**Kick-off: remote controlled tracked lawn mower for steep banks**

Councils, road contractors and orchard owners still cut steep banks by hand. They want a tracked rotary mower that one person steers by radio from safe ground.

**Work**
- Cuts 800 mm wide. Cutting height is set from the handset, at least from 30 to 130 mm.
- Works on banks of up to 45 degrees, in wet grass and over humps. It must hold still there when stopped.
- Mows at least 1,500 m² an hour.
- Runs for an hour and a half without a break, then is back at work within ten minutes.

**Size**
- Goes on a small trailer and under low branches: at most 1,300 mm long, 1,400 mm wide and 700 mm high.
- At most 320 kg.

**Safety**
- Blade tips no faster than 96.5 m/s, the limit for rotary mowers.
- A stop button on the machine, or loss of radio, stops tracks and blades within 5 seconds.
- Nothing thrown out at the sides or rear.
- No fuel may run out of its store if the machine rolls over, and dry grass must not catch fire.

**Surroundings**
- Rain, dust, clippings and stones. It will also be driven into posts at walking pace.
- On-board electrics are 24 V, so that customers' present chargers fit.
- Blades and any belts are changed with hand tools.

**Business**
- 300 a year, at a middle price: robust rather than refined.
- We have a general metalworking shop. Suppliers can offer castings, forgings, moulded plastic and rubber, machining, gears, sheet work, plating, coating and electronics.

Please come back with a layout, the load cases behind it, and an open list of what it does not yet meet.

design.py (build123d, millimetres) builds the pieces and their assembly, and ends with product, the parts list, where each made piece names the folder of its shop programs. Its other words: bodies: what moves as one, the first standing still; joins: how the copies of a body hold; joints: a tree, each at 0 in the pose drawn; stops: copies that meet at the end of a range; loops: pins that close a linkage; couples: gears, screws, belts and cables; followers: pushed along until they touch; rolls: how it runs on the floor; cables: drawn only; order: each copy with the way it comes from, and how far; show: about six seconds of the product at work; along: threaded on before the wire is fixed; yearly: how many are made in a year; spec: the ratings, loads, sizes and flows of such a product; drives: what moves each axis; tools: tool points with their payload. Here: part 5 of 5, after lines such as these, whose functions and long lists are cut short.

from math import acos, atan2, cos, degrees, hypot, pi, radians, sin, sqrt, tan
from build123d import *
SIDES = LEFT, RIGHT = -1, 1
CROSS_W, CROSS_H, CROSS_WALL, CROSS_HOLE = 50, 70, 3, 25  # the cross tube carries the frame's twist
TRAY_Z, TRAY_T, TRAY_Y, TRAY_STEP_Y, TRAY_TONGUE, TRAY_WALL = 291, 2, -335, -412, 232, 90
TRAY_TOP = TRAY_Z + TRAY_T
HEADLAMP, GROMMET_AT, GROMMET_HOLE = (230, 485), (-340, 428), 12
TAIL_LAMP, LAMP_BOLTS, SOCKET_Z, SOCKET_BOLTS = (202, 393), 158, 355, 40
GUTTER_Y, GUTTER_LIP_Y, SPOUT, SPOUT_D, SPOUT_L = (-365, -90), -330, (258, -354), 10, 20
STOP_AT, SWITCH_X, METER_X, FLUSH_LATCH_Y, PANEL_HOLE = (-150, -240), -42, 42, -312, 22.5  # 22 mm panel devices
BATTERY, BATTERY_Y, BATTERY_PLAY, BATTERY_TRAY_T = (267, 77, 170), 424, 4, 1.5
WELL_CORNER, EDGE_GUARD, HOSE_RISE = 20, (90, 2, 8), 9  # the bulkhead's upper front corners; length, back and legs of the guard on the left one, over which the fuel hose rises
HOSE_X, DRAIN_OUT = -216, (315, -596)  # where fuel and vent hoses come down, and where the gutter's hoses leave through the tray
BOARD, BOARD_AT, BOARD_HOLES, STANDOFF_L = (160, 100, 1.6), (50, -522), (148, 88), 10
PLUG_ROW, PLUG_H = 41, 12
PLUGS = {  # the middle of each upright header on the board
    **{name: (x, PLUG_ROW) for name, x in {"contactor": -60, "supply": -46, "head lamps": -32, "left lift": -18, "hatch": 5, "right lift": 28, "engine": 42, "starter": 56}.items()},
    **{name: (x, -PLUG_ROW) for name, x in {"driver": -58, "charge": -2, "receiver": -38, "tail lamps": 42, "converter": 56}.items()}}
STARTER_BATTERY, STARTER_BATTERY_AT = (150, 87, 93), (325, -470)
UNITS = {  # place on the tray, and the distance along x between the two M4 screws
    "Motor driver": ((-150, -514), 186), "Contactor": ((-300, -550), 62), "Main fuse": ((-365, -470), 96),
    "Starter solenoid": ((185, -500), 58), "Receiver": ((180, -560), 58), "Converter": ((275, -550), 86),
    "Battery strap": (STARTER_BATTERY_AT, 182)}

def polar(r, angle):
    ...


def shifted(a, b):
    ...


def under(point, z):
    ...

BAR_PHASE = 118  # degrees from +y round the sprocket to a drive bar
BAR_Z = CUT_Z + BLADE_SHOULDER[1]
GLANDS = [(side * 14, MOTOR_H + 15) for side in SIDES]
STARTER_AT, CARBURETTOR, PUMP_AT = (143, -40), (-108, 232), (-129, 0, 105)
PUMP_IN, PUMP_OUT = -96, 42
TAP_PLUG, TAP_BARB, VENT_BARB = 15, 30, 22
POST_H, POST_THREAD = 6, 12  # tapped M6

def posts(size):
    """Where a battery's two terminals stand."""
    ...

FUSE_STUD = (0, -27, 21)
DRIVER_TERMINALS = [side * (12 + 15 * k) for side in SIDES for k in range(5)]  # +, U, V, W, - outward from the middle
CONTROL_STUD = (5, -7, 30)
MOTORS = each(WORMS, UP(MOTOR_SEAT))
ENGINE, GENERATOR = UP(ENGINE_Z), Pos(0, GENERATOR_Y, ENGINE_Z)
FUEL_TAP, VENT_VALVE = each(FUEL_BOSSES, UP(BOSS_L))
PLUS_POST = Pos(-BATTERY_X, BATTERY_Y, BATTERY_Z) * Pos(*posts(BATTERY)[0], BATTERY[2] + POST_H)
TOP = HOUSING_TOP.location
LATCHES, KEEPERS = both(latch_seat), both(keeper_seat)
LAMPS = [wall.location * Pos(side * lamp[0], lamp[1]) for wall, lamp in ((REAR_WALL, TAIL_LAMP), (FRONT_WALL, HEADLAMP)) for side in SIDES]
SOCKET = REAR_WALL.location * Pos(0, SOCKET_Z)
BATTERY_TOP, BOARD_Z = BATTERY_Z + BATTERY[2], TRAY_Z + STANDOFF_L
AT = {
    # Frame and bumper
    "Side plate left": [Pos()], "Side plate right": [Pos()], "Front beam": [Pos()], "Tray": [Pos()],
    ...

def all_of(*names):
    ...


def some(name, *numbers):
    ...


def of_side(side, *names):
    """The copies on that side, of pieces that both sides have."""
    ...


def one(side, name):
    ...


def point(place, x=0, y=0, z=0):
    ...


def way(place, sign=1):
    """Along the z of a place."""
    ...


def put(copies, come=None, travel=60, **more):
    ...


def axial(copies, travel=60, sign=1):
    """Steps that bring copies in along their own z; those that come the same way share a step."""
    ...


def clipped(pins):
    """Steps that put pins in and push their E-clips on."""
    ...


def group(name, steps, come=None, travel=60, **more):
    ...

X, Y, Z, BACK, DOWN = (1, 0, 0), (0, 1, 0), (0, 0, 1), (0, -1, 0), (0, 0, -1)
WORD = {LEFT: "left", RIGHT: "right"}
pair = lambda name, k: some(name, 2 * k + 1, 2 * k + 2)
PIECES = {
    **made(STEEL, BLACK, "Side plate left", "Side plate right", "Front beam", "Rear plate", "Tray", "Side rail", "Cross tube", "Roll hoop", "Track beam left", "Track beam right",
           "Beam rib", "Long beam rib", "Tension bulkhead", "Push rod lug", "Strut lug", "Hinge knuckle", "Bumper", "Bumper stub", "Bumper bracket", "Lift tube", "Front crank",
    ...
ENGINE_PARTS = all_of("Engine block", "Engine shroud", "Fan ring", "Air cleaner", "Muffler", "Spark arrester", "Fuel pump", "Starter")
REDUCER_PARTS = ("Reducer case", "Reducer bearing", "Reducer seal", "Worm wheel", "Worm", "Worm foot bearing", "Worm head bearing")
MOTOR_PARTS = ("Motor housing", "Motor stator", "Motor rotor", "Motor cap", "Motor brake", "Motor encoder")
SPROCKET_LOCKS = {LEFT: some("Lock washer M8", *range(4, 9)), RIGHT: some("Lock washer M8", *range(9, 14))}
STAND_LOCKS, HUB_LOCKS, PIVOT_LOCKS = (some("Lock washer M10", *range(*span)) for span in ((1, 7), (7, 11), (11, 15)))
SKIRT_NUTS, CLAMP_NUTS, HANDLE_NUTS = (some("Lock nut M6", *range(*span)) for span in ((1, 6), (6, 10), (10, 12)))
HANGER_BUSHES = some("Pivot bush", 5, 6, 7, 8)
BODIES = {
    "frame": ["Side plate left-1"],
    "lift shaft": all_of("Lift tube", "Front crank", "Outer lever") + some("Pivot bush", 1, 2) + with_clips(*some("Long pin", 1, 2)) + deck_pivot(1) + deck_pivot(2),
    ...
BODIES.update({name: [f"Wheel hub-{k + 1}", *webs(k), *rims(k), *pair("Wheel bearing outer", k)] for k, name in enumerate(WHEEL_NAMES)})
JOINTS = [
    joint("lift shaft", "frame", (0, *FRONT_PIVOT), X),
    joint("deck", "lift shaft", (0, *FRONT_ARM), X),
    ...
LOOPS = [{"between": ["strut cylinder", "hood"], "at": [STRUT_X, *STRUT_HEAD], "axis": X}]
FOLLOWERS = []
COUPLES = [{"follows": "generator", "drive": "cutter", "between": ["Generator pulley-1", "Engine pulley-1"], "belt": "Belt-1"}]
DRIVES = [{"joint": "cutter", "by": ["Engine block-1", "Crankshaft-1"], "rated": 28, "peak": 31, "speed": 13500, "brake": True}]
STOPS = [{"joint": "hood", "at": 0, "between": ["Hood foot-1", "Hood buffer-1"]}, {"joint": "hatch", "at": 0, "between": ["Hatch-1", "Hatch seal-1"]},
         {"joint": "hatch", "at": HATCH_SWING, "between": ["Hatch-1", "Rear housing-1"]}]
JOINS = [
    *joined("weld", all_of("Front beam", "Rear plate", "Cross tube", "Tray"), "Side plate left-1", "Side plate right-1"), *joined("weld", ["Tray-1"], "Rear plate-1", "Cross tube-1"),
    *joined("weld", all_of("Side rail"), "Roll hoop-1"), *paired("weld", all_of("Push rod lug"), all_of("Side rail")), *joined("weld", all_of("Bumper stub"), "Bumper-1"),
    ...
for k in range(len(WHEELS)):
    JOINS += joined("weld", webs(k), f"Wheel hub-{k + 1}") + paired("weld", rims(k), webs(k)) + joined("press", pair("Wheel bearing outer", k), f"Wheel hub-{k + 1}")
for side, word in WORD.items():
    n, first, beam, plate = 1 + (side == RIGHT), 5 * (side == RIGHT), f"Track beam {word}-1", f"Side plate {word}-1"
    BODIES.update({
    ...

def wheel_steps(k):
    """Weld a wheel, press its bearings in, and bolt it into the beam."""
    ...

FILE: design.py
def side_steps(side):
    """Undercarriage and track drive of one side."""
    word, out, own = WORD[side], (side, 0, 0), lambda *names: of_side(side, *names)
    radially = (0, *polar(1, BAR_PHASE))
    return [
        put(own("Tension screw"), path=[[0, -115, 0], [0, 0, -110]]), *[put(own(name), path=[[0, 110, 0], [0, 0, -110]]) for name in ("Thrust nut", "Thrust lock nut")],
        *group(f"{word} yoke", [put(own("Tension yoke")), put(own("Yoke nut"), BACK, 20)], Y, 200),
        *[step for k in range(5) for step in wheel_steps(k + 5 * (side == RIGHT))],
        *group(f"{word} drive", [put(own(*REDUCER_PARTS)), put(own(*MOTOR_PARTS), Z), *axial(own("Motor screw"), 120), put(own("Drive spacer"), out)],
               path=[[-side * 14, 0, 0], [0, 0, 70], [0, -30, 0], [0, 0, 300]]),
        put(own("Bearing carrier"), out), *axial(own("Carrier screw", "Flange screw"), 110),
        *group(f"{word} shaft", [put(own("Drive shaft")), put(own("Reducer key"), radially, 10)], out, 240),
        *[put(some(name, 1 + (side == RIGHT)), path=[[-side * reach, 0, 0], [0, 80, 0], [0, 0, -200]]) for name, reach in (("End washer", 2), ("Lock washer M8", 2), ("End bolt", 22))],
        put(own("Drive bearing outer", "Drive bearing inner"), out, 110), put(own("Circlip"), out, 100), put(own("Sprocket key"), radially, 10),
        *[put(copies, out, 100) for copies in (own("Sprocket hub"), own("Sprocket"), SPROCKET_LOCKS[side], own("Sprocket bolt"), own("Sprocket washer"), own("Castle nut"))], *axial(own("Split pin"), 30),
        put(own("Track"), in_place="wound")]


FRAME_STEPS = [
    put("Side plate left-1"), put("Side rail-1", X), put(["Drive doubler-1", "Pivot doubler-1"], X), *[put(copy, X) for copy in all_of("Front beam", "Rear plate", "Cross tube")],
    *group("right side", [put("Side plate right-1"), put("Side rail-2", (-1, 0, 0)), put(["Drive doubler-2", "Pivot doubler-2"], (-1, 0, 0))], X),
    put("Tray-1", Z, 120), put("Fuel bulkhead-1", Z, 120), put(some("Weld tab", 9, 10), BACK), put("Roll hoop-1", Z), put(pair("Tube sleeve", 0), Y), put("Strut bracket-1", BACK, 130),
    *[step for side, word in WORD.items() for step in group(f"{word} beam", [put(f"Track beam {word}-1"), put(of_side(side, "Tension bulkhead", "Knee bulkhead"), DOWN, 130),
                                                                             put(of_side(side, "Beam rib", "Long beam rib"), (side, 0, 0))], (side, 0, 0))],
    put(all_of("Front knee", "Rear knee"), DOWN, 200), put(all_of("Push rod lug") + some("Hinge knuckle", 1, 2, 3, 4), Z), put("Battery tray-1", Z, 220), put(all_of("Standoff", "Clinch nut"), DOWN, 20),
    put(all_of("Hood buffer", "Grommet", "Vent grommet"), Z, 20), *axial(all_of("Rail bush"), 20)]
DECK_STEPS = [
    put("Deck plate-1"), put(all_of("Belt cover nut"), Z, 20), put("Deck rim-1", DOWN), put("Engine stand-1", Z), put(all_of("Deck hanger"), Z), put(all_of("Deck rib"), Z), *axial(HANGER_BUSHES, 20),
    *[put(copy, path=[[0, -40, 0], [0, 0, -80]]) for copy in all_of("Skirt", "Skirt strip")], *axial(all_of("Skirt bolt"), 30), *axial(SKIRT_NUTS, 20),
    *group("engine", [put(ENGINE_PARTS + ["Crankshaft-1"]), put("Crankshaft key-1", X, 10)], Z, 100),
    *group("dynamo", [put(all_of("Generator", "Generator rotor", "Cutter brake")), put("Belt guide-1", DOWN), put("Generator key-1", X, 10)], Z, 80),
    *axial(STAND_LOCKS, 130), *axial(all_of("Engine bolt"), 130),
    *group("belt drive", [put(all_of("Engine pulley", "Generator pulley")), put("Belt-1", Z, 30)], DOWN, 120), *[put(copy, DOWN, 90) for copy in ("End washer-3", "Lock washer M8-3", "End bolt-3")],
    put("Belt cover-1", DOWN, 70), *axial(all_of("Belt cover bolt"), 20), put("Generator cover-1", Z, 250), *axial(all_of("Cover screw"), 20),
    *group("rotor", [put("Blade bar-1"), put(all_of("Blade"), DOWN), put("Blade hub-1", Z), *axial(HUB_LOCKS), *axial(all_of("Blade bolt", "Hub bolt")), *axial(all_of("Blade nut"))], DOWN, 100),
    *[put(copy, DOWN, 80) for copy in all_of("Blade washer", "Centre lock washer", "Centre bolt")]]
LIFT_STEPS = [
    *group("cross shaft", [put("Lift tube-1"), *[put(one(side, name), (side, 0, 0)) for name in ("Front crank", "Outer lever") for side in SIDES],
                           *axial(some("Pivot bush", 1, 2), 20), *axial(all_of("Front pivot"), 30, -1)], path=[[0, -30, 0], [0, 0, 200]]),
    *[step for side, n in zip(SIDES, (3, 4)) for step in group(f"{WORD[side]} crank", [put(one(side, "Rear crank")), *axial([f"Pivot bush-{n}"], 20)], Z, 100)],
    *axial(all_of("Rear pivot"), 80), *axial(all_of("Pivot washer"), 8), *axial(all_of("Front pivot screw", "Pivot screw"), 30),
    *group("cutting deck", DECK_STEPS, DOWN, 560), *axial(all_of("Deck pivot"), 25), *axial(PIVOT_LOCKS, 10), *axial(all_of("Deck bolt"), 35),
    *[put(of_side(side, "Push rod case", "Push rod"), Z, 100) for side in SIDES],
    *[step for side in SIDES for step in group(f"{WORD[side]} link", [put(of_side(side, "Tie rod")), *axial(of_side(side, "Tie rod nut", "Rod end")[:2], 40, -1), *axial(of_side(side, "Rod end"), 40, -1)], Z, 100)],
    *clipped(all_of("Medium pin") + some("Long pin", 1, 2))]
TANK_STEPS = [
    *group("tank", [put("Tank shell-1"), put("Tank floor-1", BACK, 130), put("Tank back-1", BACK), put(all_of("Filler neck", "Fuel boss"), Z), put(some("Weld tab", 1, 2, 3, 4), DOWN),
                    put(all_of("Fuel tap", "Fuel tap lever"), Z, 220), put(all_of("Vent valve", "Fuel cap"), Z)], Z, 320), *axial(some("Tray screw", 1, 2, 3, 4), CROSS_H + 20), put("Edge guard-1", Z, 30)]
SUPPLY_STEPS = [
    put("Starter battery-1", Z, 300), *group("strap", [put("Battery strap-1"), put("Battery pad-1", DOWN, 110)], Z, 110),
    put(all_of(*(name for name in UNITS if name != "Battery strap"), "Control board"), path=[[0, 0, 25], [0, -200, 0]]), *axial(all_of("Unit screw", "Board screw"), 240),
    put("Splash guard-1", Z), *axial(all_of("Guard screw"), 20),
    *[put(copy, Z, 200) for copy in all_of("Battery liner", "Battery")], put("Battery clamp-1", Z), put(all_of("Clamp rod"), Z, 220), *axial(CLAMP_NUTS, 20),
    put("Battery fuse-1", Z), put("Terminal screw-1", Z)]


def lamp_steps(lenses, first):
    return [*[put([f"Lamp-{first + k}", lens], way(LAMPS[first - 1], -1), 30) for k, lens in enumerate(all_of(lenses))],
            *[step for name in ("Lamp washer", "Lamp bolt") for step in axial(some(name, *range(2 * first - 1, 2 * first + 3)), 20)]]


HATCH_STEPS = [
    put("Hatch-1"), put("Switch pocket-1", way(TOP, -1)), *[put(parts, way(TOP)) for parts in (all_of("Stop button", "Stop mushroom"), all_of("Power switch", "Meter"), all_of("Flush latch", "Flush latch handle"))],
    *axial(all_of("Panel nut")), put("Latch clamp-1", way(TOP, -1)), *axial(some("Flush latch screw", 1, 2), 20)]
HOUSING_STEPS = [
    put("Rear housing-1"), put("Housing back-1", BACK), put(["Hatch gutter-1", *some("Weld tab", 7, 8)], DOWN), put(some("Weld tab", 5, 6), Y),
    put(all_of("Drain spout"), way(TOP, -1)), put("Hatch seal-1", way(TOP)),
    *group("control hatch", HATCH_STEPS, path=[list(Vector(way(TOP)) * 0.01), [0, 0, 80]]), *[put(copy, way(TOP), 30) for copy in all_of("Hatch washer")], *axial(all_of("Hatch screw"), 20), *axial(all_of("Hatch nut"), 15),
    put("Latch tongue-1", way(TOP, -1)), *axial(["Flush latch screw-3"], 20),
    *axial(all_of("Antenna", "Charge socket"), 30), *axial(["Antenna nut-1"], 20), *lamp_steps("Tail lens", 1),
    *[put(of_side(side, "Latch base", "Latch lever", "Latch grip", "Latch loop"), way(seat)) for side, seat in zip(SIDES, LATCHES)],
    *[step for name in ("Fitting screw", "Lock nut M4") for step in axial(some(name, 1, 2, 3, 4, 9, 10), 15)]]
HOOD_STEPS = [
    put("Hood shell-1"), put("Hood nose-1", Y), *group("crown", [put("Hood crown-1"), put(all_of("Intake mesh", "Hood rib"), DOWN)], Z),
    put(all_of("Hood foot", "Strut lug", "Hinge tube"), DOWN, 200), put(some("Hinge knuckle", 5, 6), Y),
    *axial(all_of("Handle", "Latch keeper"), 30), *axial(all_of("Handle screw"), 50), *axial(HANDLE_NUTS, 20), *lamp_steps("Head lens", 3),
    *[step for name in ("Fitting screw", "Lock nut M4") for step in axial(some(name, 5, 6, 7, 8), 15)],
    put(all_of("Strut cylinder", "Strut rod"), (-1, 0, 0), 30), *clipped(["Short pin-2"])]
BUMPER_STEPS = [
    *[put(one(side, "Bumper bracket"), (side, 0, 0)) for side in SIDES], *[step for name in ("Washer M8", "Bracket bolt") for step in axial(some(name, 1, 2, 3, 4), 25)],
    *[put(pair("Lock nut M8", k), path=[[-side * 20, 0, 0], [0, -150, 0], [0, 0, 200]]) for k, side in enumerate(SIDES)],
    *group("bumper", [put("Bumper-1"), put(all_of("Bumper stub"), BACK), put(some("Tube sleeve", 3, 4, 5, 6), Z)], Z), *axial(some("Washer M8", 5, 6, 7, 8), 20), *axial(all_of("Bumper bolt"), 80), *axial(some("Lock nut M8", 5, 6, 7, 8), 40)]


def cable(d, finish, *runs):
    """A cable of runs (body, corner, corner, ...): each run stays with its body, and it hangs free between them.
    Lugs, boots, plugs, hose clips and the ties that lace the runs into looms are left off."""
    through = []
    for body, *points in runs:
        spots = [Vector(p) for p in points]
        legs = [(b - a).normalized() for a, b in zip(spots, spots[1:])]
        stops = [(spots[0], legs[0])]
        for corner, come, go in zip(spots[1:], legs, legs[1:]):
            back = 3.7 * d * tan(radians(come.get_angle(go)) / 2)
            stops += [(corner - come * back, come), (corner + go * back, go)]
        through += [[body, [round(v, 2) for v in spot], [round(v, 3) for v in leg]] for spot, leg in [*stops, (spots[-1], legs[-1])]]
    return {"d": d, "finish": finish, "through": through}


def lead(d, finish, *points):
    return cable(d, finish, ("frame", *points))


def rise(spot, z):
    """From a terminal straight up to that height."""
    return [spot, under(spot, z)]


def drop(spot, z):
    return rise(spot, z)[::-1]


def plug(name):
    return (*shifted(BOARD_AT, PLUGS[name]), BOARD_Z + BOARD[2] + PLUG_H)


def on_unit(name, x, y, z):
    return (*shifted(UNITS[name][0], (x, y)), TRAY_TOP + z)


def terminal(side, k):
    """Of the driver's channel for that side: 0 is plus, 1 to 3 the phases, 4 minus."""
    return on_unit("Motor driver", side * DRIVER_TERMINALS[5 + k], -52, 22)


def post(side, end):
    return point(AT["Battery"][side == RIGHT], *posts(BATTERY)[end == RIGHT], BATTERY[2] + POST_H)


def along_rail(side):
    """From the batteries, under the cross shaft, through the side rail and over the drive spacer."""
    return [(side * x, y, z) for x, y, z in ((312, 397, 335), (410, 397, 335), (410, 302, 335), (410, 270, 354), (410, -213, 354), (410, -295, 420), (410, -360, 384))]


def to_deck(d, finish, frame, deck):
    """From the tray's front wall in an arch down to the engine: the arch is the slack for the whole lift."""
    return cable(d, finish, ("frame", *frame), ("deck", under(deck[0], ARCH_END_Z), *deck))


def phases(side):
    x, y, z = point(MOTORS[side == RIGHT], -side * GLANDS[1][0], -56, GLANDS[1][1])
    return [lead(5, colour, (x, y, z + 6 * k), *rise((x, -500 - 6 * k, z + 6 * k), 474 - 6 * k), *([(200, -528, 468 - 8 * k)] if side == RIGHT else []), *drop(terminal(side, 2 + side * k), 468 - 10 * k))
            for colour, k in (("yellow rubber", -1), ("green rubber", 0), ("blue rubber", 1))]


def drain_hose(side):
    spout, out = AT["Drain spout"][side == RIGHT], (side * DRAIN_OUT[0], DRAIN_OUT[1])
    return lead(13, SHEATH, point(spout, z=SPOUT_L), point(spout, z=SPOUT_L + 25), (*out, 420), (*out, TRAY_Z - 15))


def encoder(side, *by):
    x, y, z = point(MOTORS[side == RIGHT], side * GLANDS[1][0], -56, GLANDS[1][1])
    return lead(6, SHEATH, (x, y, z), (x, -530, z), *by, *drop(on_unit("Motor driver", side * 66, -43.5, 54), 437))


def lift_lead(side):
    word, case = WORD[side], AT["Push rod case"][side == RIGHT]
    return cable(6, SHEATH, ("frame", *rise(plug(f"{word} lift"), 450), *[(side * x, y, z) for x, y, z in ((386, -481, 450), (386, -260, 450), (386, -190, 400), (386, -120, 400), (412, -60, 400), (412, 35, 400))]),
                 (f"{word} push rod case", point(case, 0, 40, -5), point(case, 0, 40, 18)))


SHEATH, RED, ARCH_END_Z = "black rubber", "red rubber", 485
FUSE_IN, FUSE_OUT = (on_unit("Main fuse", x, 0, 34) for x in (-30, 30))
CONTACTOR_IN, CONTACTOR_OUT = (on_unit("Contactor", x, 0, 66) for x in (-13, 13))
SOLENOID_OUT, SOLENOID_IN = (on_unit("Starter solenoid", x, 0, 66) for x in (-13, 13))
STARTER_PLUS, STARTER_MINUS = (point(AT["Starter battery"][0], *spot, STARTER_BATTERY[2] + POST_H) for spot in posts(STARTER_BATTERY))
MAGNETO, PUMP = (74, -69, 400), AT["Fuel pump"][0]
SWITCH, STOP, METER = AT["Power switch"][0], AT["Stop button"][0], AT["Meter"][0]

#   traction 24 V, 100 A rated and 160 A at the driver's limit: two 12 V batteries in series, with a 200 A fuse on the plus post; 25 mm2 to the 175 A main fuse and the contactor, 16 mm2 to each channel of the driver
#   charging 28 V, 54 A: the generator; 10 mm2 to the main fuse and to the driver's minus
#   bus 24 V, 15 A, always live: from the 20 A control fuse through the board's own fuse, to the power switch and the capped charging socket (10 A)
#   control 24 V, 12 A: from the power switch; it feeds lamps, converter, logic and the stop button
#   run 24 V, 8.5 A: from the stop button; it feeds every relay coil, the contactor, the push rods, the starter solenoid, the fuel solenoid and the cutter brake
#   logic 5 V, 0.5 A: the board's converter, for its controller and the receiver
#   starting 12 V, 150 A: starter battery, kept charged by the 13.8 V 3 A converter (its red lead has a 5 A fuse in line, left off: simplified);
#     16 mm2 through the solenoid, and back from the engine block
# Track motors, 50 A (80 A peak) each: driver, three 6 mm2 silicone phase leads. Their encoders and brakes: driver, one 8-core lead each.
# Push rods, 3 A each: reversing relays on the board, a 2-core lead each. Starter solenoid and lamps: a relay each on the board, a 2-core lead each.
# Engine: one relay and a 4-core lead. At rest it earths the magneto; only while it is fed is the fuel on and the brake off, so a broken lead stops the cutter too.
# Stop button, power switch and meter: the 5-core hatch harness. Receiver: S.BUS to the board, which stops everything when the radio is lost.
# Each kind of lead has a plug of its own family, so that none fits a wrong header.
CABLES = [
    lead(10, SHEATH, post(LEFT, RIGHT), (-56, 397, 485), (56, 397, 485), post(RIGHT, LEFT)),
    lead(10, SHEATH, point(PLUS_POST, *FUSE_STUD), (-278, 397, 416), *along_rail(LEFT), *drop(FUSE_IN, 384)),
    lead(10, SHEATH, post(RIGHT, RIGHT), (280, 397, 396), *along_rail(RIGHT), (414, -520, 410), (330, -562, 425), *drop(terminal(RIGHT, 4), 425)),
    lead(8, SHEATH, terminal(RIGHT, 4), on_unit("Motor driver", 72, -88, 26), on_unit("Motor driver", -72, -88, 26), terminal(LEFT, 4)),
    lead(10, RED, *rise(FUSE_OUT, 415), *drop(CONTACTOR_IN, 415)),
    *[lead(8, RED, *rise(CONTACTOR_OUT, z), (-235, y, z), (-200, y, z), *drop(terminal(side, 0), z)) for side, y, z in ((LEFT, -584, 390), (RIGHT, -525, 420))],
    *phases(LEFT), *phases(RIGHT), encoder(LEFT), encoder(RIGHT, (230, -548, 437)), lift_lead(LEFT), lift_lead(RIGHT),
    to_deck(7, RED, [on_unit("Main fuse", 33, 2, 30), (-290, -456, 345), (-246, -440, 392), (-246, -340, 392)], [(-246, -135, 378), (-62, -135, 378), (-30, -192, 378)]),
    to_deck(7, SHEATH, [*rise(terminal(LEFT, 4), 360), (-235, -480, 400), (-235, -340, 400)], [(-235, -122, 390), (-45, -122, 390), (-15, -188, 387)]),
    lead(5, RED, *rise(plug("supply"), 376), (-335, -481, 376), *drop(on_unit("Main fuse", *CONTROL_STUD), 376)),
    lead(5, SHEATH, *rise(plug("supply"), 350), (-50, -540, 370), (-68, -578, 370), terminal(RIGHT, 4)),
    lead(4, SHEATH, *rise(plug("contactor"), 366), (-300, -481, 366), (-300, -481, 320), on_unit("Contactor", 0, 23, 27)),
    lead(5, SHEATH, *rise(plug("driver"), 385), (-70, -520, 385), *drop(on_unit("Motor driver", 0, -43.5, 54), 385)),
    lead(3, SHEATH, *rise(plug("receiver"), 335), (40, -585, 335), (120, -585, 335), *drop(on_unit("Receiver", -15, -5, 16), 335)),
    lead(3, SHEATH, point(AT["Antenna"][0], z=-14), point(AT["Antenna"][0], z=-90), (225, -582, 350), (225, -568, 301), on_unit("Receiver", 23, -8, 8)),
    lead(5, SHEATH, point(SOCKET, z=-20), (0, -563, SOCKET_Z), *drop(plug("charge"), SOCKET_Z)),
    lead(4, SHEATH, *rise(plug("converter"), 345), (140, -535, 345), (215, -535, 305), on_unit("Converter", -36, 15, 12)),
    lead(4, RED, on_unit("Converter", 36, 0, 12), (335, -550, 305), (335, -540, 398), (290, -525, 398), STARTER_PLUS),
    lead(4, SHEATH, on_unit("Converter", 36, -12, 12), (350, -562, 305), (350, -540, 412), (372, -515, 412), STARTER_MINUS),
    lead(4, SHEATH, *rise(plug("starter"), 337), on_unit("Starter solenoid", -22, 0, 44)),
    lead(8, RED, *rise(STARTER_PLUS, 428), *drop(SOLENOID_IN, 428)),
    to_deck(8, RED, [*rise(SOLENOID_OUT, 412), (224, -465, 412), (224, -340, 398)], [(228, -125, 330), (228, -40, 330), (STARTER_AT[0] + 46, STARTER_AT[1], 330)]),
    to_deck(8, SHEATH, [*rise(STARTER_MINUS, 432), (310, -450, 432), (240, -445, 410), (240, -340, 398)], [(250, -150, 300), (76.3, -76.3, 300)]),
    to_deck(6, SHEATH, [*rise(plug("engine"), 398), (210, -481, 398), (210, -340, 398)], [(160, -130, 400), MAGNETO]),
    cable(4, SHEATH, ("deck", MAGNETO, (85, -110, 410), (60, -145, 410), (26, -196.5, 410))),
    cable(4, SHEATH, ("deck", MAGNETO, (70, -115, 355), (30, -135, 310), (-140, -135, 310), (-140, CARBURETTOR[1], 310), point(ENGINE, CARBURETTOR[0] - 10, CARBURETTOR[1], 50))),
    cable(7, SHEATH, ("frame", *rise(plug("hatch"), 464), (215, -481, 464), (215, -400, 464), (215, -350, 510), (215, -315, 510)), ("hatch", point(TOP, SWITCH_X, -90, -44), point(TOP, SWITCH_X, -170, -40), point(SWITCH, 0, 10, -28))),
    cable(4, SHEATH, ("hatch", point(SWITCH, -10, 0, -26), point(STOP, 10, 0, -40))), cable(4, SHEATH, ("hatch", point(SWITCH, 10, 0, -20), point(METER, -30, 0, -16))),
    lead(4, SHEATH, *rise(plug("tail lamps"), 380), (155, -568, 380), point(AT["Lamp"][1], -47, -13, -24)),
    lead(4, SHEATH, point(AT["Lamp"][1], -62, 12, -24), point(AT["Lamp"][1], -62, 12, -40), point(AT["Lamp"][0], 62, 12, -40), point(AT["Lamp"][0], 62, 12, -24)),
    cable(5, SHEATH, ("frame", *rise(plug("head lamps"), 436), *[(-x, y, z) for x, y, z in (
        (378, -481, 436), (378, -400, 436), (390, -290, 386), (390, 150, 386), (390, 285, 345), (390, 310, 315), (390, GROMMET_AT[1], 315))], *rise((*GROMMET_AT, 315), 440)),
          ("hood", (-170, 420, 432), (-120, 420, 432), (-120, 420, 485), (-190, 420, 485), point(AT["Lamp"][3], -40, 0, -24))),
    cable(4, SHEATH, ("hood", point(AT["Lamp"][3], -55, 15, -24), point(AT["Lamp"][3], -55, 15, -42), point(AT["Lamp"][2], 55, 15, -42), point(AT["Lamp"][2], 55, 15, -24))),
    # Fuel hose, 6 mm bore, from the tap to the filter and from the pump to the carburettor; the tank's vent and the gutter's drains end under the tray
    to_deck(10, SHEATH, [point(FUEL_TAP, -TAP_BARB, 0, TAP_PLUG), point(FUEL_TAP, -2 * TAP_BARB, 0, TAP_PLUG), *rise(point(FUEL_TAP, HOSE_X, 0, TAP_PLUG + HOSE_RISE), 395), (HOSE_X, -325, 395)],
            [point(PUMP, HOSE_X - PUMP_AT[0], -152), point(PUMP, 0, -152), point(PUMP, 0, PUMP_IN)]),
    cable(10, SHEATH, ("deck", point(PUMP, 0, PUMP_OUT), point(PUMP, 0, 100), point(ENGINE, CARBURETTOR[0], 160, 78), point(ENGINE, CARBURETTOR[0], CARBURETTOR[1] - 21, 78))),
    lead(8, SHEATH, point(VENT_VALVE, -VENT_BARB, 0, TAP_PLUG), *rise(point(VENT_VALVE, HOSE_X, 0, TAP_PLUG), TRAY_Z - 15)), drain_hose(LEFT), drain_hose(RIGHT),
]

product = {
    "name": "Remote controlled tracked lawn mower",
    "yearly": 300,
    "pieces": PIECES,
    "bodies": BODIES,
    "joins": JOINS,
    "joints": JOINTS,
    "loops": LOOPS,
    "couples": COUPLES,
    "followers": FOLLOWERS,
    "stops": STOPS,
    "drives": DRIVES,
    "cables": CABLES,
    "tools": [{"on": "Blade bar-1", "at": [0, 0, BAR_Z], "payload_kg": 0}],
    "rolls": {"along": Y, "wheels": [[f"{word} sprocket", one(side, "Sprocket")] for side, word in WORD.items()]},
    "order": [*FRAME_STEPS, *side_steps(LEFT), *side_steps(RIGHT), *BUMPER_STEPS, *TANK_STEPS, *LIFT_STEPS, *SUPPLY_STEPS,
              *group("housing", HOUSING_STEPS, Z, 330), *axial(some("Tray screw", 5, 6), 20), *[put(all_of(name), path=[[0, 45, 0], [0, 0, 60]]) for name in ("Hoop washer", "Hoop screw")],
              *group("engine hood", HOOD_STEPS, Z, 260, aside={loop: list(Vector(way(seat)) * 25 + (0, -40, 0)) for loop, seat in zip(all_of("Latch loop"), LATCHES)}),
              *clipped(some("Long pin", 3, 4)), put("Short pin-1", path=[[-25, 0, 0], [0, -80, 0], [0, 0, -110], [60, 0, 0], [0, 0, -300]]), clipped(["Short pin-1"])[-1]],
    "show": [{"move": {"left lift": -45, "right lift": -45, "cutter": 720}, "seconds": 1.5},
             {"move": {"roll": 600, "cutter": 2880}, "seconds": 2.5, "steady": True},
             {"move": {"left lift": 0, "right lift": 0, "cutter": 3600}, "seconds": 1.5}],
    "spec": {"size": [1220, 1204, 632], "grams": 255000, "volts": 24, "watts": 2200, "use": "vehicle, outdoor", "rpm": 2250},
}
